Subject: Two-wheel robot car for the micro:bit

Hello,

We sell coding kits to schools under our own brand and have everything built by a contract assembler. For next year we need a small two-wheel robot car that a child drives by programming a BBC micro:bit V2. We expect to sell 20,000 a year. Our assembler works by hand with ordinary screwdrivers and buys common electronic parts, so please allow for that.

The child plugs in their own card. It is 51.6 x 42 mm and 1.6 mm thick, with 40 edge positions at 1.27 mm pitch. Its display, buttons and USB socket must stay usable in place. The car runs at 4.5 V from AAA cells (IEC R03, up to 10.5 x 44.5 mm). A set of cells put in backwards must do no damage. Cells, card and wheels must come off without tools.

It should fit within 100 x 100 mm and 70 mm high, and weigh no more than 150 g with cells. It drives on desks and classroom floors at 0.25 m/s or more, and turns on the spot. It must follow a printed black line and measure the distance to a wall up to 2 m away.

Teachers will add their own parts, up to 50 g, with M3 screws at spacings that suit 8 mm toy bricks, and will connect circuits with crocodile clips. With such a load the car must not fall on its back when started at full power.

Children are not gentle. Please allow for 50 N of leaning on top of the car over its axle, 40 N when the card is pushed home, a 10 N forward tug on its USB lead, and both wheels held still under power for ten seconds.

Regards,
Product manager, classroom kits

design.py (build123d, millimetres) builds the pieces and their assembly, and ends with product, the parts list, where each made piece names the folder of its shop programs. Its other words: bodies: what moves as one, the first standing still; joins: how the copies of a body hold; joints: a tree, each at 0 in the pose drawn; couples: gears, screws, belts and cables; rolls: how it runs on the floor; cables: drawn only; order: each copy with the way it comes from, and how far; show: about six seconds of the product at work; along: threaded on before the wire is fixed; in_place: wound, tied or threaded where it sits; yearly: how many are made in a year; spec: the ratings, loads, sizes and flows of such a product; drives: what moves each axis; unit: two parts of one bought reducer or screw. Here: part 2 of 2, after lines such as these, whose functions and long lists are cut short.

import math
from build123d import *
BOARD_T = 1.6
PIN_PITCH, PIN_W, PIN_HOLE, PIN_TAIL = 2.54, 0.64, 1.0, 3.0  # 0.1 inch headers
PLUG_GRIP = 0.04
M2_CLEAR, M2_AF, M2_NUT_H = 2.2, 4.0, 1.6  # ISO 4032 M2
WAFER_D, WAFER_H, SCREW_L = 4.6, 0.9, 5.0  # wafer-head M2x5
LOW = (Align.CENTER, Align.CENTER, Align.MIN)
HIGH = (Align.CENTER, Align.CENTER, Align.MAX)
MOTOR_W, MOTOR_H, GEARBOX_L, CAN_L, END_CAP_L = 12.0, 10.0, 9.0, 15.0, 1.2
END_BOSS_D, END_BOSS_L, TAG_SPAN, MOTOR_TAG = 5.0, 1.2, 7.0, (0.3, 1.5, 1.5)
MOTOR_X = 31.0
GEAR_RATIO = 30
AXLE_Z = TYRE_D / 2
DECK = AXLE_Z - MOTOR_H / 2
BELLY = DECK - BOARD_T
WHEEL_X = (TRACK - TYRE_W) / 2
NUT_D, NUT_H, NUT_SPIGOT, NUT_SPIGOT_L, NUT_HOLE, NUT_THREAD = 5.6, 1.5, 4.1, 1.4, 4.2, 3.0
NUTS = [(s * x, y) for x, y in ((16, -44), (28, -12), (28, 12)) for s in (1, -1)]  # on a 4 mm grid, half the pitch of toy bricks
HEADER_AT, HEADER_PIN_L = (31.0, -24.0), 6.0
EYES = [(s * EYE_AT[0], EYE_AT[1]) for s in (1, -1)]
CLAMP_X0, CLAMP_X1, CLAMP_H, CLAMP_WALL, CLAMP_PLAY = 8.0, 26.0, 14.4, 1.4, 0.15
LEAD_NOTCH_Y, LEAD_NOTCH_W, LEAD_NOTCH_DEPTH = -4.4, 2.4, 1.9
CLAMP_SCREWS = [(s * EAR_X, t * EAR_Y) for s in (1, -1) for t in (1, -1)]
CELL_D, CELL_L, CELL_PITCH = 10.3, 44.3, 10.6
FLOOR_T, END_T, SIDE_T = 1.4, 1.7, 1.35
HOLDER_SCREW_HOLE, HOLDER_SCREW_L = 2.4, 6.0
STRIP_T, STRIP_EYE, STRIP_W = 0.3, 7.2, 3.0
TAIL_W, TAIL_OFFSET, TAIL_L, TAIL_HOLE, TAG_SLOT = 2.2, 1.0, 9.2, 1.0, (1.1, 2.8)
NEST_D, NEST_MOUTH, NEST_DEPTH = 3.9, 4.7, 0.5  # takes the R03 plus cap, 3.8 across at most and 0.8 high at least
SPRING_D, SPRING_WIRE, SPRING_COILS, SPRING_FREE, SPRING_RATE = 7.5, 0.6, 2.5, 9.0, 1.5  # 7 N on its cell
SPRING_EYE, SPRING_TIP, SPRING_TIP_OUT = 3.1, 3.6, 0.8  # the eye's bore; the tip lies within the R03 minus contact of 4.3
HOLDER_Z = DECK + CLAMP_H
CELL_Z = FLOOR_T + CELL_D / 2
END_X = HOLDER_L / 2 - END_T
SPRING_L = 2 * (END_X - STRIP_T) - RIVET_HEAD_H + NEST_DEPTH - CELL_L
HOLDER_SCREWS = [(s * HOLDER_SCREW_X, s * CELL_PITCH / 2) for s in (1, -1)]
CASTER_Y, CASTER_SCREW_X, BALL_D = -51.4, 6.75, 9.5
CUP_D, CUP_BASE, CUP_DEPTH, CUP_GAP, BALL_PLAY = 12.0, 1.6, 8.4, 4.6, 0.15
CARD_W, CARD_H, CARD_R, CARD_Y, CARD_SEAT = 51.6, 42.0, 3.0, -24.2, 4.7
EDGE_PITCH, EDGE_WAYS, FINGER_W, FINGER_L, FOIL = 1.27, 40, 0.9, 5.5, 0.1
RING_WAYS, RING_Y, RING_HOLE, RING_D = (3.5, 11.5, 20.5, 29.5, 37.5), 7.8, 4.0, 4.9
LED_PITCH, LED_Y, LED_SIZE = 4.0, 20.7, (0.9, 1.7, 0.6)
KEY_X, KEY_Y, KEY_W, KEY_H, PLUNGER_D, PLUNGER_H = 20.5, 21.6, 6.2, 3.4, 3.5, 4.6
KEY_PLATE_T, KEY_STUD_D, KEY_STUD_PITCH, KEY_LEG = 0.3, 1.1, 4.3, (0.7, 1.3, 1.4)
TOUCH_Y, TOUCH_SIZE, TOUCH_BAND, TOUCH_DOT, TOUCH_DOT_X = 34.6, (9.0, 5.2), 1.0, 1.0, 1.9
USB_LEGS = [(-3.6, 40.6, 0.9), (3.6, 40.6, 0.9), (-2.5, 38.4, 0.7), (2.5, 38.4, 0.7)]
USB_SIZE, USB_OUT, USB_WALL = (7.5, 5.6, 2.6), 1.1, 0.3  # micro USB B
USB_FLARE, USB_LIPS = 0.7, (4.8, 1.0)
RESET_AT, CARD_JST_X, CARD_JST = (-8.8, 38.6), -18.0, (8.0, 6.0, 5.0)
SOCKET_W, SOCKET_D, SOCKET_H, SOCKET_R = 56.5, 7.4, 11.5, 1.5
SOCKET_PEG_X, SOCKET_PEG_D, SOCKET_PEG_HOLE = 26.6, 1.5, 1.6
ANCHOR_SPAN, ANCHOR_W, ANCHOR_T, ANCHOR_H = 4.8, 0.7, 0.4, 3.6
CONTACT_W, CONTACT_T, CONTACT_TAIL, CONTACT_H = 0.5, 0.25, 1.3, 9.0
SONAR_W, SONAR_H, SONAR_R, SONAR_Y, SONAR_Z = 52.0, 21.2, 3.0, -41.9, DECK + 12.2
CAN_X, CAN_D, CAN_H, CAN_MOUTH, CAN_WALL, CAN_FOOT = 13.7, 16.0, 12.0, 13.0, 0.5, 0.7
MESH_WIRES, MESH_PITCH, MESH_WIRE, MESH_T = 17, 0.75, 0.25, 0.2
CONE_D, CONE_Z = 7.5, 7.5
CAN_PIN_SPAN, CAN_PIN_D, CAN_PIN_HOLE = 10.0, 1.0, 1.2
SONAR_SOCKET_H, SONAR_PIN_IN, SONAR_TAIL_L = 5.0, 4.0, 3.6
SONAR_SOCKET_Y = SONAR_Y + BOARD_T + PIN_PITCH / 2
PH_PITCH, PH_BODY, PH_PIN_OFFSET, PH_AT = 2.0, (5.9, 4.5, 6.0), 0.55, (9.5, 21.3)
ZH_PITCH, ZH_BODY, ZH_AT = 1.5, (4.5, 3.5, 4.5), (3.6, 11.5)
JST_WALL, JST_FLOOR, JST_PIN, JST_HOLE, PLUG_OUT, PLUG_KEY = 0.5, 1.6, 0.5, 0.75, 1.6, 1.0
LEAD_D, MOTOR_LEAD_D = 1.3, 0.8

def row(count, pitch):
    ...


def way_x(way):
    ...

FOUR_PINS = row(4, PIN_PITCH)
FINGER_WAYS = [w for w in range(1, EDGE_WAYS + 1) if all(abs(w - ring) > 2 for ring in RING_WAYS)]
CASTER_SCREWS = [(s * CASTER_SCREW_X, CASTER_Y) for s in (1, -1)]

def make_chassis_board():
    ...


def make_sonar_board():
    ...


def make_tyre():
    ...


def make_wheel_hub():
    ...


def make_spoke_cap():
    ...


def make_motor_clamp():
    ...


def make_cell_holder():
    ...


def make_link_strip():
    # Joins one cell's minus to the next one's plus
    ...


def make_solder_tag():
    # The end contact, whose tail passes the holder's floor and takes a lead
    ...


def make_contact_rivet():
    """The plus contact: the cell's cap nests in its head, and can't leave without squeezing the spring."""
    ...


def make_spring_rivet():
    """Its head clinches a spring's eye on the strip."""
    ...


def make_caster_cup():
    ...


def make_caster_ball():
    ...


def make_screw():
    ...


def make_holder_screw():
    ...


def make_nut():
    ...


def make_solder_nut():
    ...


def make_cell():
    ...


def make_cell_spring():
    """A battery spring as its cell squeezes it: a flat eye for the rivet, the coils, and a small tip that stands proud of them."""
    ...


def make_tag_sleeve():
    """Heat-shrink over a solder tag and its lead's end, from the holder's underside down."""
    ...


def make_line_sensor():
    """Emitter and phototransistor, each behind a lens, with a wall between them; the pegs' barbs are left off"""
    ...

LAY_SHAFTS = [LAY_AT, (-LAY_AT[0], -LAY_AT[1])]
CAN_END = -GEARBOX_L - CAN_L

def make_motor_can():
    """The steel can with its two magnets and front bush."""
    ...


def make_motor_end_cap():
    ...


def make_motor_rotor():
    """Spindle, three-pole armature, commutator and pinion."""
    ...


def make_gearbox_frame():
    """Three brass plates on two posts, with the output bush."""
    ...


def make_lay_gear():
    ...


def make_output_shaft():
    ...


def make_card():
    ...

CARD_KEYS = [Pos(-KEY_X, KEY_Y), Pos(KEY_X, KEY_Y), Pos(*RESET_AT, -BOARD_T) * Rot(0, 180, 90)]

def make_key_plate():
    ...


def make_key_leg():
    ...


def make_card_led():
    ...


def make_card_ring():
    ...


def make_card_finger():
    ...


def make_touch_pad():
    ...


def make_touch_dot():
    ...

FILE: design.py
def make_usb_socket():
    width, depth, height = USB_SIZE
    with BuildPart() as usb:
        with BuildSketch(Plane.XZ) as mouth:
            Rectangle(width, height, align=(Align.CENTER, Align.MAX))
            chamfer(mouth.vertices().group_by(Axis.Y)[-1], 0.8)
            fillet(mouth.vertices().group_by(Axis.Y)[0], 0.5)
        extrude(amount=depth)
        # Lips that flare from the mouth, and four legs soldered through the card
        for x, z, turn, lip in ((0, 0, 0, USB_LIPS[0]), (0, -height, 180, USB_LIPS[0]), (width / 2, -height * 0.55, 90, USB_LIPS[1]), (-width / 2, -height * 0.55, -90, USB_LIPS[1])):
            with Locations(Pos(x, 0, z) * Rot(0, turn, 0) * Pos(0, -USB_WALL, 0) * Rot(30, 0, 0)):
                Box(lip, USB_FLARE, USB_WALL, align=(Align.CENTER, Align.MIN, Align.MAX))
        for x, y, d in USB_LEGS:
            with Locations((x, y - CARD_H - USB_OUT, BOARD_T)):
                Cylinder(d / 2, BOARD_T + 1, align=HIGH)
        with BuildSketch(Plane.XZ):
            offset(mouth.sketch_local, -USB_WALL)
            with Locations((0, -height * 0.6)):
                Rectangle(5, 0.6, mode=Mode.SUBTRACT)
        extrude(amount=depth - 1, mode=Mode.SUBTRACT)
    return usb.part


def make_card_cell_socket():
    width, depth, height = CARD_JST
    with BuildPart() as socket:
        Box(width, depth, height, align=(Align.CENTER, Align.MAX, Align.MAX))
        with Locations((0, 0, -JST_WALL)):
            Box(width - 4 * JST_WALL, depth - JST_FLOOR, height - 2 * JST_WALL, align=(Align.CENTER, Align.MAX, Align.MAX), mode=Mode.SUBTRACT)
            Box(PH_PITCH, depth / 2, height, align=(Align.CENTER, Align.MAX, Align.MAX), mode=Mode.SUBTRACT)
    return socket.part


def contact_section():
    """A socket contact from its solder tail up to the card's face, on Plane.YZ."""
    tip, face = -SOCKET_D / 2 - CONTACT_TAIL, -BOARD_T / 2
    with BuildSketch() as section:
        Polygon((tip, 0), (face, 0), (face, CONTACT_H), (face - CONTACT_T, CONTACT_H), (face - CONTACT_T, CONTACT_T), (tip, CONTACT_T), align=None)
    return section.sketch


def make_socket_contact():
    with BuildPart() as contact:
        with BuildSketch(Plane.YZ):
            add(contact_section())
        extrude(amount=CONTACT_W / 2, both=True)
    return contact.part


def make_socket_anchor():
    """A staple in each end of the socket, whose legs are soldered through the board"""
    with BuildPart() as anchor:
        with BuildSketch(Plane.YZ):
            with Locations((0, ANCHOR_H)):
                Rectangle(ANCHOR_SPAN + ANCHOR_W, ANCHOR_H + PIN_TAIL, align=(Align.CENTER, Align.MAX))
            with Locations((0, ANCHOR_H - 2 * ANCHOR_W)):
                Rectangle(ANCHOR_SPAN - ANCHOR_W, ANCHOR_H + PIN_TAIL, align=(Align.CENTER, Align.MAX), mode=Mode.SUBTRACT)
        extrude(amount=ANCHOR_T / 2, both=True)
    return anchor.part


def make_card_socket():
    with BuildPart() as socket:
        with BuildSketch():
            RectangleRounded(SOCKET_W, SOCKET_D, SOCKET_R)
        extrude(amount=SOCKET_H)
        with Locations((0, 0, CARD_SEAT)):
            Box(CARD_W + 0.2, BOARD_T - PLUG_GRIP, SOCKET_H, align=LOW, mode=Mode.SUBTRACT)
        top = socket.faces().sort_by(Axis.Z)[-1]
        chamfer(top.inner_wires()[0].edges(), 0.6)
        fillet(socket.faces().sort_by(Axis.Z)[-1].outer_wire().edges(), 0.4)
        with GridLocations(EDGE_PITCH, 0, EDGE_WAYS, 1):
            add(make_socket_contact(), mode=Mode.SUBTRACT)
            add(make_socket_contact(), rotation=(0, 0, 180), mode=Mode.SUBTRACT)
        with GridLocations(2 * SOCKET_PEG_X, 0, 2, 1):
            add(make_socket_anchor(), mode=Mode.SUBTRACT)
            Cylinder(SOCKET_PEG_D / 2, PIN_TAIL - 0.6, align=HIGH)
    return socket.part


def make_header():
    """The plastic strip of a four-pin header."""
    with BuildPart() as strip:
        with BuildSketch() as cells:
            with GridLocations(PIN_PITCH, 0, 4, 1):
                Rectangle(PIN_PITCH, PIN_PITCH)
            with GridLocations(PIN_PITCH, PIN_PITCH, 5, 2):
                Rectangle(0.5, 0.5, rotation=45, mode=Mode.SUBTRACT)
            with GridLocations(PIN_PITCH, 0, 4, 1):
                Rectangle(PIN_W - PLUG_GRIP, PIN_W - PLUG_GRIP, mode=Mode.SUBTRACT)
        extrude(amount=PIN_PITCH)
    return strip.part


def make_header_pin():
    with BuildPart() as pin:
        with Locations((0, 0, -PIN_TAIL)):
            Box(PIN_W, PIN_W, PIN_TAIL + PIN_PITCH + HEADER_PIN_L, align=LOW)
        chamfer(pin.edges().filter_by(Plane.XY), 0.15)
    return pin.part


def make_sonar_strip():
    return make_header()


def make_sonar_pin():
    """A pin of the flat-lying plug; its cranked tail is soldered to the back of the sonar board."""
    half, board, crank = PIN_W / 2, -PIN_PITCH / 2, PIN_PITCH + 0.5
    with BuildPart() as pin:
        with BuildSketch(Plane.YZ):
            Polygon((-half, -SONAR_PIN_IN), (half, -SONAR_PIN_IN), (half, crank + PIN_W), (board + PIN_W, crank + PIN_W), (board + PIN_W, PIN_PITCH + SONAR_TAIL_L),
                    (board, PIN_PITCH + SONAR_TAIL_L), (board, crank), (-half, crank), align=None)
        extrude(amount=half, both=True)
        chamfer(pin.edges().group_by(Axis.Z)[0], 0.15)
    return pin.part


def make_sonar_socket():
    with BuildPart() as socket:
        Box(4 * PIN_PITCH, PIN_PITCH - 0.1, SONAR_SOCKET_H, align=LOW)
        with GridLocations(PIN_PITCH, 0, 4, 1):
            Box(PIN_W, PIN_W / 2, PIN_TAIL, align=HIGH)
        with Locations((0, 0, SONAR_SOCKET_H)), GridLocations(PIN_PITCH, 0, 4, 1):
            Box(PIN_W - PLUG_GRIP, PIN_W - PLUG_GRIP, SONAR_PIN_IN + 0.3, align=HIGH, mode=Mode.SUBTRACT)
        chamfer([e for w in socket.faces().sort_by(Axis.Z)[-1].inner_wires() for e in w.edges()], 0.3)
    return socket.part


def make_transducer_can():
    with BuildPart() as can:
        with BuildSketch(Plane.XZ) as section:
            r = CAN_D / 2
            Polygon((r - CAN_WALL, CAN_FOOT), (r, CAN_FOOT), (r, CAN_H), (CAN_MOUTH / 2, CAN_H), (CAN_MOUTH / 2, CAN_H - CAN_WALL), (r - CAN_WALL, CAN_H - CAN_WALL), align=None)
            fillet(section.vertices().group_by(Axis.Y)[-1].sort_by(Axis.X)[-1], 0.6)
        revolve(axis=Axis.Z)
    return can.part


def make_transducer_base():
    """The black base with two pins, the liner and the mesh."""
    r, mesh_z = CAN_D / 2 - CAN_WALL, CAN_H - CAN_WALL
    with BuildPart() as base:
        Cylinder(CAN_D / 2, CAN_FOOT, align=LOW)
        Cylinder(r, mesh_z, align=LOW)
        with Locations((0, 0, CONE_Z - 2)):
            Cylinder(r - CAN_WALL, CAN_H, align=LOW, mode=Mode.SUBTRACT)
        for layer, turn in enumerate((30, 120)):
            with BuildSketch(Plane.XY.offset(mesh_z - layer * MESH_T).rotated((0, 0, turn))):
                with GridLocations(MESH_PITCH, 0, MESH_WIRES, 1):
                    Rectangle(MESH_WIRE, CAN_D)
                Circle(r - CAN_WALL / 2, mode=Mode.INTERSECT)
            extrude(amount=-MESH_T)
        with GridLocations(0, CAN_PIN_SPAN, 1, 2):
            Cylinder(CAN_PIN_D / 2, PIN_TAIL - 0.4, align=HIGH)
    return base.part


def make_transducer_cone():
    """The piezo disc and its horn."""
    with BuildPart() as cone:
        with BuildSketch(Plane.XZ):
            r = CONE_D / 2
            Polygon((0, CONE_Z - 2), (r, CONE_Z - 2), (r, CONE_Z - 1.4), (1, CONE_Z - 1.4), (1, CONE_Z - 0.4), (r, CONE_Z + 1.3), (r, CONE_Z + 1.6), (0.8, CONE_Z), (0, CONE_Z), align=None)
        revolve(axis=Axis.Z)
    return cone.part


def plug_section(width, height):
    """A plug's section, with the rib that keys it."""
    with BuildSketch() as section:
        Rectangle(width - 2 * JST_WALL, height - 2 * JST_WALL)
        Rectangle(PLUG_KEY, height / 2, align=(Align.CENTER, Align.MIN))
    return section.sketch


def jst_plug(width, height, depth):
    with BuildPart() as plug:
        with BuildSketch(Plane.XY.offset(JST_FLOOR)):
            add(plug_section(width, height))
        extrude(amount=depth - JST_FLOOR)
        with Locations((0, 0, depth)):
            Box(width - 0.1, height - JST_WALL, PLUG_OUT, align=LOW)
    return plug.part


def make_motor_plug():
    return jst_plug(*ZH_BODY)


def make_battery_plug():
    return jst_plug(*PH_BODY)


def jst_socket(width, height, depth, pitch, pin_y=0):
    with BuildPart() as socket:
        Box(width, height, depth, align=LOW)
        with BuildSketch(Plane.XY.offset(JST_FLOOR)):
            add(plug_section(width - PLUG_GRIP, height))
        extrude(amount=depth, mode=Mode.SUBTRACT)
        with Locations(*[(x, pin_y) for x in row(2, pitch)]):
            Cylinder(JST_PIN / 2, PIN_TAIL, align=HIGH)
    return socket.part


def make_motor_socket():
    return jst_socket(*ZH_BODY, ZH_PITCH)


def make_battery_socket():
    return jst_socket(*PH_BODY, PH_PITCH, PH_PIN_OFFSET)


# Places
SIDES = [Location(), Rot(0, 0, 180)]  # left, right
ALONG_X = Plane.YZ.location
MOTORS = [side * Pos(MOTOR_X, 0, AXLE_Z) * ALONG_X for side in SIDES]
WHEELS = [side * Pos(WHEEL_X, 0, AXLE_Z) * ALONG_X for side in SIDES]
CARD = Plane((0, CARD_Y - BOARD_T / 2, DECK + CARD_SEAT), x_dir=(1, 0, 0), z_dir=(0, -1, 0)).location
SONAR = Plane((0, SONAR_Y, SONAR_Z), x_dir=(-1, 0, 0), z_dir=(0, 1, 0)).location
CANS = [SONAR * Pos(x, 0, 0) * Rot(0, 180, 0) for x in (CAN_X, -CAN_X)]
HEADER = Pos(*HEADER_AT, DECK) * Rot(0, 0, 90)
SONAR_PLUG = Pos(0, SONAR_SOCKET_Y, DECK + SONAR_SOCKET_H)
BATTERY_JST = Pos(PH_AT[0], PH_AT[1] - PH_PIN_OFFSET, DECK)  # in the open behind the holder
MOTOR_JSTS = [Pos(s * ZH_AT[0], ZH_AT[1], DECK) for s in (1, -1)]
CELL_AXIS = HOLDER_Z + CELL_Z
# Seen from the left end's contact face: x to the tail, y up, z outward. The right end is the same, turned.
ENDS = [side * Pos(END_X - STRIP_T, 0, CELL_AXIS) * ALONG_X for side in SIDES]
# Each bay's minus end: the front and rear cells have theirs on the right, the middle cell on the left
MINUS_ENDS = [end * Pos(x, 0, 0) * Rot(0, 180, 0) for end, x in ((ENDS[1], CELL_PITCH), (ENDS[0], 0), (ENDS[1], -CELL_PITCH))]
PLUS_ENDS = [end * Pos(x, 0, 0) for end, x in ((ENDS[0], -CELL_PITCH), (ENDS[1], 0), (ENDS[0], CELL_PITCH))]
TAG_AT = (END_X - STRIP_T / 2, TAIL_OFFSET - CELL_PITCH)

if __name__ == "__main__":
    hub, cap, tyre, clamp, nut = make_wheel_hub(), make_spoke_cap(), make_tyre(), make_motor_clamp(), make_nut()
    can, end_cap, rotor, frame, lay_gear, shaft = make_motor_can(), make_motor_end_cap(), make_motor_rotor(), make_gearbox_frame(), make_lay_gear(), make_output_shaft()
    link, tag, rivet, spring, cell = make_link_strip(), make_solder_tag(), make_contact_rivet(), make_cell_spring(), make_cell()
    led, ring, finger, key_plate, key_leg, dot = make_card_led(), make_card_ring(), make_card_finger(), make_key_plate(), make_key_leg(), make_touch_dot()
    contact, header_pin, sonar_pin, solder_nut = make_socket_contact(), make_header_pin(), make_sonar_pin(), make_solder_nut()
    sonar_can, sonar_base, sonar_cone = make_transducer_can(), make_transducer_base(), make_transducer_cone()
    screw, holder_screw = make_screw(), make_holder_screw()
    motor_socket, motor_plug = make_motor_socket(), make_motor_plug()
    spring_rivet, sleeve, anchor, line_sensor = make_spring_rivet(), make_tag_sleeve(), make_socket_anchor(), make_line_sensor()
    assembly = Compound(children=[
        Pos(0, 0, BELLY) * make_chassis_board(),  # Chassis board-1
        *[Pos(x, y, DECK) * solder_nut for x, y in NUTS],  # Solder nut
        Pos(0, CARD_Y, DECK) * make_card_socket(),  # Card socket-1
        *[Pos(x, CARD_Y, DECK) * side * contact for side in SIDES for x in row(EDGE_WAYS, EDGE_PITCH)],  # Socket contact
        *[Pos(s * SOCKET_PEG_X, CARD_Y, DECK) * anchor for s in (1, -1)],  # Socket anchor
        *[Pos(x, y, BELLY) * line_sensor for x, y in EYES],  # Line sensor
        HEADER * make_header(),  # Header-1
        *[HEADER * Pos(x, 0, 0) * header_pin for x in FOUR_PINS],  # Header pin
        Pos(0, SONAR_SOCKET_Y, DECK) * make_sonar_socket(),  # Sonar socket-1
        BATTERY_JST * make_battery_socket(),  # Battery socket-1
        BATTERY_JST * make_battery_plug(),  # Battery plug-1
        *[place * motor_socket for place in MOTOR_JSTS],  # Motor socket
        *[place * motor_plug for place in MOTOR_JSTS],  # Motor plug
        Pos(0, CASTER_Y, BELLY) * make_caster_cup(),  # Caster cup-1
        Pos(0, CASTER_Y, BALL_D / 2) * make_caster_ball(),  # Caster ball-1
        *[Pos(x, y, DECK) * screw for x, y in CASTER_SCREWS],  # Screw
        *[Pos(x, y, BELLY - CUP_BASE - M2_NUT_H) * Rot(0, 0, 30) * nut for x, y in CASTER_SCREWS],  # Nut
        *[place * can for place in MOTORS],  # Motor can
        *[place * end_cap for place in MOTORS],  # Motor end cap
        *[place * rotor for place in MOTORS],  # Motor rotor
        *[place * frame for place in MOTORS],  # Gearbox frame
        *[place * Pos(x, y, 0) * lay_gear for place in MOTORS for x, y in LAY_SHAFTS],  # Lay gear
        *[place * shaft for place in MOTORS],  # Output shaft
        *[side * Pos(0, 0, DECK) * clamp for side in SIDES],  # Motor clamp
        *[place * hub for place in WHEELS],  # Wheel hub
        *[place * tyre for place in WHEELS],  # Tyre
        *[place * cap for place in WHEELS],  # Spoke cap
        Pos(0, 0, HOLDER_Z) * make_cell_holder(),  # Cell holder-1
        *[end * Pos(CELL_PITCH / 2, 0, 0) * link for end in ENDS],  # Link strip
        *[end * Pos(-CELL_PITCH, 0, STRIP_T) * Rot(0, 180, 0) * tag for end in ENDS],  # Solder tag
        *[side * Pos(*TAG_AT, HOLDER_Z) * Rot(0, 0, 90) * sleeve for side in SIDES],  # Tag sleeve
        *[place * rivet for place in PLUS_ENDS],  # Contact rivet
        *[place * Pos(0, 0, SPRING_WIRE) * Rot(0, 180, 0) * spring_rivet for place in MINUS_ENDS],  # Spring rivet
        *[place * spring for place in MINUS_ENDS],  # Cell spring
        *[place * Pos(0, 0, SPRING_L) * cell for place in MINUS_ENDS],  # Cell
        *[Pos(x, y, HOLDER_Z + FLOOR_T) * holder_screw for x, y in HOLDER_SCREWS],  # Holder screw
        *[Pos(x, y, BELLY) * Rot(180, 0, 0) * holder_screw for x, y in CLAMP_SCREWS],  # Holder screw
        SONAR * make_sonar_board(),  # Sonar board-1
        *[place * sonar_can for place in CANS],  # Transducer can
        *[place * sonar_base for place in CANS],  # Transducer base
        *[place * sonar_cone for place in CANS],  # Transducer cone
        SONAR_PLUG * make_sonar_strip(),  # Sonar strip-1
        *[SONAR_PLUG * Pos(x, 0, 0) * sonar_pin for x in FOUR_PINS],  # Sonar pin
        CARD * make_card(),  # Card-1
        *[CARD * Pos(x, LED_Y + y, 0) * led for x in row(5, LED_PITCH) for y in row(5, LED_PITCH)],  # Card LED
        *[CARD * key * key_plate for key in CARD_KEYS],  # Key plate
        *[CARD * key * Rot(0, 0, turn) * Pos(x, KEY_W / 2, 0) * key_leg for key in CARD_KEYS[:2] for turn in (0, 180) for x in row(2, KEY_STUD_PITCH)],  # Key leg
        *[CARD * Pos(way_x(w), 0, 0) * ring for w in RING_WAYS],  # Card ring
        *[CARD * Pos(way_x(w), 0, 0) * finger for w in FINGER_WAYS],  # Card finger
        CARD * Pos(0, TOUCH_Y, 0) * make_touch_pad(),  # Touch pad-1
        *[CARD * Pos(s * TOUCH_DOT_X, TOUCH_Y, 0) * dot for s in (1, -1)],  # Touch dot
        CARD * Pos(0, CARD_H + USB_OUT, -BOARD_T) * make_usb_socket(),  # USB socket-1
        CARD * Pos(CARD_JST_X, CARD_H - 0.5, -BOARD_T) * make_card_cell_socket(),  # Card cell socket-1
    ])


def copies(name, *numbers):
    """Names of copies: all up to one number, or those of several."""
    return [f"{name}-{n}" for n in (range(1, numbers[0] + 1) if len(numbers) == 1 else numbers)]


def made(folder, material, finish, **more):
    return {"folder": folder, "material": material, "finish": finish, **more}


def part_of(unit, material, finish, grams, **more):
    return {"bought": unit, "material": material, "finish": finish, "grams": grams, **more}


def put(names, way, travel):
    return {"put": [names] if isinstance(names, str) else names, "from": list(way), "travel": travel}


def motor_parts(n):
    return [f"{name}-{n}" for name in ("Motor can", "Motor end cap", "Motor rotor", "Gearbox frame", "Output shaft")] + copies("Lay gear", 2 * n - 1, 2 * n)


def transducer_parts(n):
    return [f"Transducer {name}-{n}" for name in ("base", "can", "cone")]


def lead(d, colour, *points):
    return {"d": d, "finish": f"{colour} plastic", "through": [["chassis", list(at), list(way)] for at, way in points]}


def motor_leads(s):
    """From the two tags of the motor on that side, up and over into its plug."""
    tag_x, top = MOTOR_X + CAN_END - MOTOR_TAG[2] + 0.5, DECK + ZH_BODY[2] + PLUG_OUT
    outer, inner = ZH_AT[0] + ZH_PITCH / 2, ZH_AT[0] - ZH_PITCH / 2
    rise = (0, 0, 1)
    return [
        lead(MOTOR_LEAD_D, "red", ((s * tag_x, TAG_SPAN / 2, AXLE_Z + MOTOR_TAG[1] / 2), rise), ((s * 5, 7.5, top + 4), (0, 1, 0)), ((s * outer, ZH_AT[1], top), DOWN)),
        lead(MOTOR_LEAD_D, "black", ((s * tag_x, -TAG_SPAN / 2, AXLE_Z + MOTOR_TAG[1] / 2), rise), ((s * 4.5, 0.5, top + 4), (-s * 0.2, 1, 0)), ((s * 3, 7.5, top + 4), (0, 1, 0)), ((s * inner, ZH_AT[1], top), DOWN)),
    ]


UP, DOWN, LEFT, RIGHT, FRONT, BACK = (0, 0, 1), (0, 0, -1), (1, 0, 0), (-1, 0, 0), (0, -1, 0), (0, 1, 0)
MICROBIT = "BBC micro:bit V2 controller card, 3.3 V"
GEARMOTOR = "N20 DC gear motor 6 V 0.36 A with 30:1 spur gearbox"
TRANSDUCER = "ultrasonic transducer 40 kHz, 16 mm"
EDGE_SOCKET = "micro:bit edge socket, 2 x 40 ways at 1.27 mm, upright, with solder anchors"
PIN_HEADER = "pin header 1x4, 2.54 mm, upright"
FLAT_HEADER = "pin header 1x4, 2.54 mm, surface mount, flat"
CARD_PARTS = ["Card-1", "Touch pad-1", "USB socket-1", "Card cell socket-1", *copies("Card LED", 25), *copies("Key plate", 3), *copies("Key leg", 8),
              *copies("Card ring", 5), *copies("Card finger", len(FINGER_WAYS)), *copies("Touch dot", 2)]
SOCKET_METAL = [*copies("Socket contact", 2 * EDGE_WAYS), *copies("Socket anchor", 2)]
TAG_Z = CELL_AXIS - TAIL_L + TAIL_W / 2
PLUG_TOP = DECK + PH_BODY[2] + PLUG_OUT
TRAY_Z = HOLDER_Z - LEAD_NOTCH_DEPTH / 2
LEAD_Z = HOLDER_Z - 2 * LEAD_D  # where both leads run to the tail, between the clamps
STALL = 0.022
WHEEL_NAMES = [(1, 1, "left"), (2, -1, "right")]

product = {
    "name": "Two-wheel coding car for the micro:bit",
    "yearly": 20000,
    "pieces": {
        "Chassis board": made("chassis_board", "FR4", "#eef0f8 plastic"),
        "Sonar board": made("sonar_board", "FR4", "#eef0f8 plastic"),
        "Motor clamp": made("motor_clamp", "ABS", "white plastic"),
        "Wheel hub": made("wheel_hub", "ABS", "#5a5a62 plastic"),
        "Spoke cap": made("spoke_cap", "ABS", "#d8d9e0 paint"),
        "Tyre": made("tyre", "rubber NR", "black rubber"),
        "Cell holder": made("cell_holder", "ABS", "black plastic"),
        "Link strip": made("link_strip", "brass C260", "nickel"),
        "Solder tag": made("solder_tag", "brass C260", "nickel"),
        "Contact rivet": made("contact_rivet", "brass C260", "nickel", set=True),
        "Spring rivet": made("spring_rivet", "brass C260", "nickel", set=True),
        "Caster cup": made("caster_cup", "PA6", "black plastic"),
        "Cell spring": part_of(f"AAA battery spring with rivet eye and {SPRING_TIP} mm tip, wire {SPRING_WIRE}, free length {SPRING_FREE} mm, {SPRING_RATE} N/mm", "spring steel", "nickel", 0.19, flexible=True),
        "Tag sleeve": part_of("heat-shrink sleeve 3.2 mm, adhesive lined", "LDPE", "red plastic", 0.02),
        "Line sensor": part_of("TCRT5000 reflective infrared sensor with daylight filter", "PC", "black plastic", 0.23),
        "Caster ball": part_of("acetal ball 9.5 mm", "acetal (POM)", "white plastic", 0.63),
        "Screw": part_of("wafer-head cross screw M2x5 with nylon locking patch", "steel", "nickel", 0.22, threads=[{"male": True, "d": 2, "pitch": 0.4, "from": [0, 0, 0], "to": [0, 0, -SCREW_L]}]),
        "Holder screw": part_of("pan-head thread-forming screw for plastics 2x6", "steel", "zinc steel", 0.2, threads=[{"male": True, "d": 2, "pitch": -0.9, "from": [0, 0, 0], "to": [0, 0, -HOLDER_SCREW_L]}]),
        "Nut": {"bought": "ISO4032 M2"},
        "Solder nut": part_of("surface-mount solder nut M3 x 1.5, tinned", "steel", "zinc steel", 0.27, threads=[{"male": False, "d": NUT_THREAD, "pitch": 0.5, "from": [0, 0, NUT_H], "to": [0, 0, -NUT_SPIGOT_L]}]),
        "Cell": {"bought": "CELL AAA", "finish": "black paint", "grams": 11.5},  # the user fits them
        "Motor can": part_of(GEARMOTOR, "steel", "zinc steel", 3.6),
        "Motor end cap": part_of(GEARMOTOR, "PA6", "black plastic", 0.3),
        "Motor rotor": part_of(GEARMOTOR, "copper", "copper", 2.2),
        "Gearbox frame": part_of(GEARMOTOR, "brass", "brass", 2.6),
        "Lay gear": part_of(GEARMOTOR, "steel", "blackened steel", 0.3),
        "Output shaft": part_of(GEARMOTOR, "steel", "steel", 0.7),
        "Transducer can": part_of(TRANSDUCER, "aluminium", "aluminium", 0.9),
        "Transducer base": part_of(TRANSDUCER, "PBT", "black plastic", 1.0),
        "Transducer cone": part_of(TRANSDUCER, "aluminium", "aluminium", 0.3),
        "Card": part_of(MICROBIT, "FR4", "#1d1d26 plastic", 8.3),
        "Card LED": part_of(MICROBIT, "PC", "#f4eedd plastic", 0.002),
        "Key plate": part_of(MICROBIT, "stainless steel 304", "stainless steel", 0.06),
        "Key leg": part_of(MICROBIT, "brass", "nickel", 0.004),
        "Card ring": part_of(MICROBIT, "copper", "gold", 0.04),
        "Card finger": part_of(MICROBIT, "copper", "gold", 0.004),
        "Touch pad": part_of(MICROBIT, "copper", "gold", 0.02),
        "Touch dot": part_of(MICROBIT, "copper", "gold", 0.0007),
        "USB socket": part_of(MICROBIT, "stainless steel 304", "stainless steel", 0.4),
        "Card cell socket": part_of(MICROBIT, "PA6", "#efe8d8 plastic", 0.3),
        "Card socket": part_of(EDGE_SOCKET, "PBT", "#23232e plastic", 4.5),
        "Socket contact": part_of(EDGE_SOCKET, "phosphor bronze", "nickel", 0.015),
        "Socket anchor": part_of(EDGE_SOCKET, "brass", "nickel", 0.05),
        "Header": part_of(PIN_HEADER, "PBT", "black plastic", 0.08),
        "Header pin": part_of(PIN_HEADER, "brass", "nickel", 0.04),
        "Sonar strip": part_of(FLAT_HEADER, "PBT", "black plastic", 0.08),
        "Sonar pin": part_of(FLAT_HEADER, "brass", "nickel", 0.04),
        "Sonar socket": part_of("pin socket 1x4, 2.54 mm, 5 mm high", "PBT", "black plastic", 0.25),
        "Battery socket": part_of("JST B2B-PH-K socket 2 A", "PA6", "white plastic", 0.2),
        "Battery plug": part_of("JST PHR-2 plug 2 A", "PA6", "white plastic", 0.15),
        "Motor socket": part_of("JST B2B-ZR socket 1 A", "PA6", "white plastic", 0.08),
        "Motor plug": part_of("JST ZHR-2 plug 1 A", "PA6", "white plastic", 0.06),
    },
    "bodies": {
        "chassis": ["Chassis board-1"],
        **{f"{side} wheel": [f"{name}-{n}" for name in ("Output shaft", "Wheel hub", "Spoke cap", "Tyre")] for n, _, side in WHEEL_NAMES},
        **{f"{side} rotor": [f"Motor rotor-{n}"] for n, _, side in WHEEL_NAMES},
        "ball": ["Caster ball-1"],
    },
    "joins": [
        *[[name, "Chassis board-1", "solder"] for name in (*copies("Solder nut", 6), *SOCKET_METAL, *copies("Line sensor", 2), *copies("Header pin", 4), *copies("Motor socket", 2), "Sonar socket-1", "Battery socket-1")],
        *[[name, "Sonar board-1", "solder"] for name in (*copies("Transducer base", 2), *copies("Sonar pin", 4))],
        *[[name, "Sonar socket-1", "press"] for name in copies("Sonar pin", 4)],  # plugged into spring contacts, and pulls out by hand
        *[[name, "Card-1", "solder"] for name in (*copies("Card LED", 25), *copies("Key leg", 8), "USB socket-1", "Card cell socket-1")],
        *[[name, "Card-1", "glue"] for name in ("Touch pad-1", *copies("Touch dot", 2))],  # etched from the card's own bonded foil
        *[[name, "Card-1", "stake"] for name in copies("Key plate", 3)],  # on the keys' bodies, which are drawn as part of the card
        *[[name, "Header-1", "press"] for name in copies("Header pin", 4)],
        *[[name, "Sonar strip-1", "press"] for name in copies("Sonar pin", 4)],
        ["Card-1", "Card socket-1", "press"],  # plugged between spring contacts, and pulls out by hand
        ["Caster ball-1", "Caster cup-1", "snap"],
        *[[name, "Caster cup-1", "press"] for name in copies("Nut", 2)],
        *[[f"Tag sleeve-{n}", f"Solder tag-{n}", "press"] for n in (1, 2)],  # shrunk on
        ["Cell-2", "Cell holder-1", "rests"],  # its spring also holds its cap in the rivet's nest
        *[[f"{name} plug-{n}", f"{name} socket-{n}", "press"] for name, n in (("Battery", 1), ("Motor", 1), ("Motor", 2))],  # friction latches that pull out by hand
        *[[f"Wheel hub-{n}", f"Output shaft-{n}", "press"] for n in (1, 2)],
        *[[f"Tyre-{n}", f"Wheel hub-{n}", "press"] for n in (1, 2)],  # stretched on
        *[[f"Spoke cap-{n}", f"Wheel hub-{n}", "glue"] for n in (1, 2)],  # solvent cement on the nose and round the barrel's end
        *[[name, "Cell holder-1", "stake"] for name in (*copies("Contact rivet", 3), *copies("Spring rivet", 3))],
        *[[f"Spring rivet-{n}", f"Cell spring-{n}", "stake"] for n in (1, 2, 3)],
    ],
    "joints": [
        *[{"name": f"{side} {part}", "type": "hinge", "on": "chassis", "moves": f"{side} {part}", "at": [s * x, 0, AXLE_Z], "axis": [1, 0, 0]}
          for part, x in (("wheel", MOTOR_X), ("rotor", MOTOR_X - GEARBOX_L)) for _, s, side in WHEEL_NAMES],
        {"name": "caster", "type": "ball", "on": "chassis", "moves": "ball", "at": [0, CASTER_Y, BALL_D / 2], "axis": [0, 0, 1]},
    ],
    "couples": [{"follows": f"{side} rotor", "drive": f"{side} wheel", "ratio": GEAR_RATIO, "between": [f"Motor rotor-{n}", f"Output shaft-{n}"], "unit": True} for n, _, side in WHEEL_NAMES],
    # On 4.5 V the gearmotor gives 317 rpm unloaded and 0.022 N m at stall; a quarter of that is its steady rating
    "drives": [{"joint": f"{side} wheel", "by": [f"Motor can-{n}", f"Motor rotor-{n}"], "rated": 0.0054, "peak": STALL, "speed": 1900, "brake": False} for n, _, side in WHEEL_NAMES],
    "rolls": {"along": list(FRONT), "wheels": [[f"{side} wheel", f"Tyre-{n}"] for n, _, side in WHEEL_NAMES] + [["caster.lean", "Caster ball-1"]]},
    # Rails: VBAT, 4.5 V from three AAA cells through the red and black leads, plug J1 (2 A), polarity guard Q10 (4 A) and Q9 (4 A),
    #   which slide switch SW1 (the only stop) turns on; 0.7 A at most. Resettable fuse F1 (1.1 A) lies in the return, so that it also guards against a short from the holder to the board's ground;
    #   +3V3 from VBAT through Schottky diode D1 and regulator U2, 0.15 A, for the card, sonar and line sensors.
    # Left motor: one bridge of U1 (DRV8847, 1 A), card pins P13 and P14, plug J2 and two leads, 0.27 A at stall. Right motor: its other bridge, P15 and P16, plug J3.
    # Line sensors: comparator U3 to P8 and P2, by tracks; trimmers RV1 and RV2 set their thresholds. Sonar: socket J5, trigger and echo on P12.
    # Nose lamps: from VBAT, 16 mA each, switched by U6 on the card's I2C bus. There are no brakes, encoders or fans.
    "cables": [
        lead(LEAD_D, "red", ((*TAG_AT, TAG_Z), DOWN), ((*TAG_AT, TAG_Z - 0.6), DOWN), ((23.6, -13.4, 19.6), (-0.45, -1, -0.1)), ((18, -17.2, 20.4), (-1, -0.1, 0.2)), ((6, -17, 22.4), (-1, 0.2, 0.1)),
             ((-0.8, -9, LEAD_Z), BACK), ((-0.8, 7, LEAD_Z), BACK), ((6.4, 16.6, LEAD_Z + 0.6), (0.5, 1, 0)), ((PH_AT[0] - PH_PITCH / 2, PH_AT[1], PLUG_TOP), DOWN)),
        lead(LEAD_D, "black", ((-TAG_AT[0], -TAG_AT[1], TAG_Z), DOWN), ((-TAG_AT[0], -TAG_AT[1], TAG_Z - 0.6), DOWN), ((-20, 9.6, 19.6), LEFT), ((-8, 9.2, TRAY_Z - 0.4), (1, -0.2, 0)),
             ((0, 3, TRAY_Z - 0.2), (0.5, -1, 0)), ((9, -3.5, TRAY_Z - 0.4), LEFT), ((CLAMP_X1 - 1, LEAD_NOTCH_Y, TRAY_Z), LEFT), ((30, -9.5, 25), (0, -1, -0.15)), ((23, -15.3, 23), (-1, -0.1, -0.1)),
             ((7, -15.2, 23), (-1, 0.2, 0.1)), ((0.8, -8.5, LEAD_Z), BACK), ((0.8, 6, LEAD_Z), BACK), ((8.4, 16.6, LEAD_Z + 0.6), (0.5, 1, 0)), ((PH_AT[0] + PH_PITCH / 2, PH_AT[1], PLUG_TOP), DOWN)),
        *motor_leads(1),
        *motor_leads(-1),
    ],

    "order": [
        {"put": ["Chassis board-1"]},
        put(copies("Solder nut", 6), UP, 10),
        put(["Card socket-1", *SOCKET_METAL], UP, 15),
        put(copies("Line sensor", 2), DOWN, 15),
        put(["Header-1", *copies("Header pin", 4)], UP, 15),
        put(["Sonar socket-1", "Battery socket-1", *copies("Motor socket", 2)], UP, 15),
        {"group": "caster", "steps": [{"put": ["Caster cup-1"]}, put(copies("Nut", 2), DOWN, 12), put("Caster ball-1", DOWN, 12)]},
        put("@caster", DOWN, 15),
        put(copies("Screw", 2), UP, 15),
        *[step for n, _, side in WHEEL_NAMES for step in (
            {"group": f"{side} drive", "steps": [{"put": [f"Motor clamp-{n}"]}, put(motor_parts(n), DOWN, 25)]},
            put(f"@{side} drive", UP, 25),
            put(copies("Holder screw", 2 * n + 1, 2 * n + 2), DOWN, 15))],
        put(copies("Motor plug", 2), UP, 15),  # on the motors' leads
        *[{"group": f"spring {n}", "steps": [{"put": [f"Spring rivet-{n}"]}, {"put": [f"Cell spring-{n}"], "in_place": "opened"}]} for n in (1, 2, 3)],  # two coils are spread to let the rivet into the eye
        {"group": "holder", "steps": [
            {"put": ["Cell holder-1"]},
            put([*copies("Link strip", 2), *copies("Solder tag", 2)], UP, 20),
            {"put": copies("Contact rivet", 1, 3), "path": [[-25, 0, 0], [0, 0, 15]]},
            {"put": ["Contact rivet-2"], "path": [[25, 0, 0], [0, 0, 15]]},
            *[{"put": [f"@spring {n}"], "path": [[s * 22, 0, 0], [0, 0, 15]]} for n, s in ((1, 1), (2, -1), (3, 1))],
            put(copies("Tag sleeve", 2), DOWN, 10),  # slid up the soldered leads, and shrunk
        ]},
        put("@holder", UP, 25),
        put(copies("Holder screw", 2), UP, 20),
        put("Battery plug-1", UP, 15),  # on the holder's leads
        *[step for n, s, side in WHEEL_NAMES for step in (
            {"group": f"{side} wheel", "steps": [{"put": [f"Wheel hub-{n}"]}, put(f"Tyre-{n}", (s, 0, 0), 15), put(f"Spoke cap-{n}", (s, 0, 0), 12)]},
            put(f"@{side} wheel", (s, 0, 0), 20))],
        {"group": "sonar", "steps": [{"put": ["Sonar board-1"]}, put(["Sonar strip-1", *copies("Sonar pin", 4)], BACK, 10), put(transducer_parts(1), FRONT, 10), put(transducer_parts(2), FRONT, 10)]},
        put("@sonar", UP, 25),
        put(CARD_PARTS, UP, 30),
        # Each cell is pressed against its spring until its cap drops into the rivet's nest
        {"put": ["Cell-1"], "path": [[-NEST_DEPTH - 0.1, 0, 0], [0, 2, 1.7], [0, 0, 30]]},
        {"put": ["Cell-3"], "path": [[-NEST_DEPTH - 0.1, 0, 0], [0, -2, 1.7], [0, 0, 30]]},
        {"put": ["Cell-2"], "path": [[NEST_DEPTH + 0.1, 0, 0], [0, 0, 30]]},
    ],
    "show": [
        {"light": True, "seconds": 0.5},
        {"move": {"roll": 150}, "seconds": 2},
        {"move": {"roll": -40}, "seconds": 2},
        {"move": {"roll": 0}, "seconds": 1.5},
    ],
    "spec": {
        "size": [None, None, 60],
        "grams": 135,
        "volts": 4.5,
        # A child leaning on the holder, the card being pushed home, a tug on its USB lead, and each motor at stall
        "loads": [{"on": "Cell holder-1", "newtons": 50, "way": list(DOWN), "at": [0, 0, HOLDER_Z + FLOOR_T]},
                  {"on": "Card-1", "newtons": 40, "way": list(DOWN), "at": [0, CARD_Y, DECK + CARD_SEAT + CARD_H]},
                  {"on": "Card-1", "newtons": 10, "way": list(FRONT), "at": [0, CARD_Y, DECK + CARD_SEAT + CARD_H]},
                  *[{"joint": f"{side} wheel", "newton_metres": STALL} for _, _, side in WHEEL_NAMES]],
    },
}
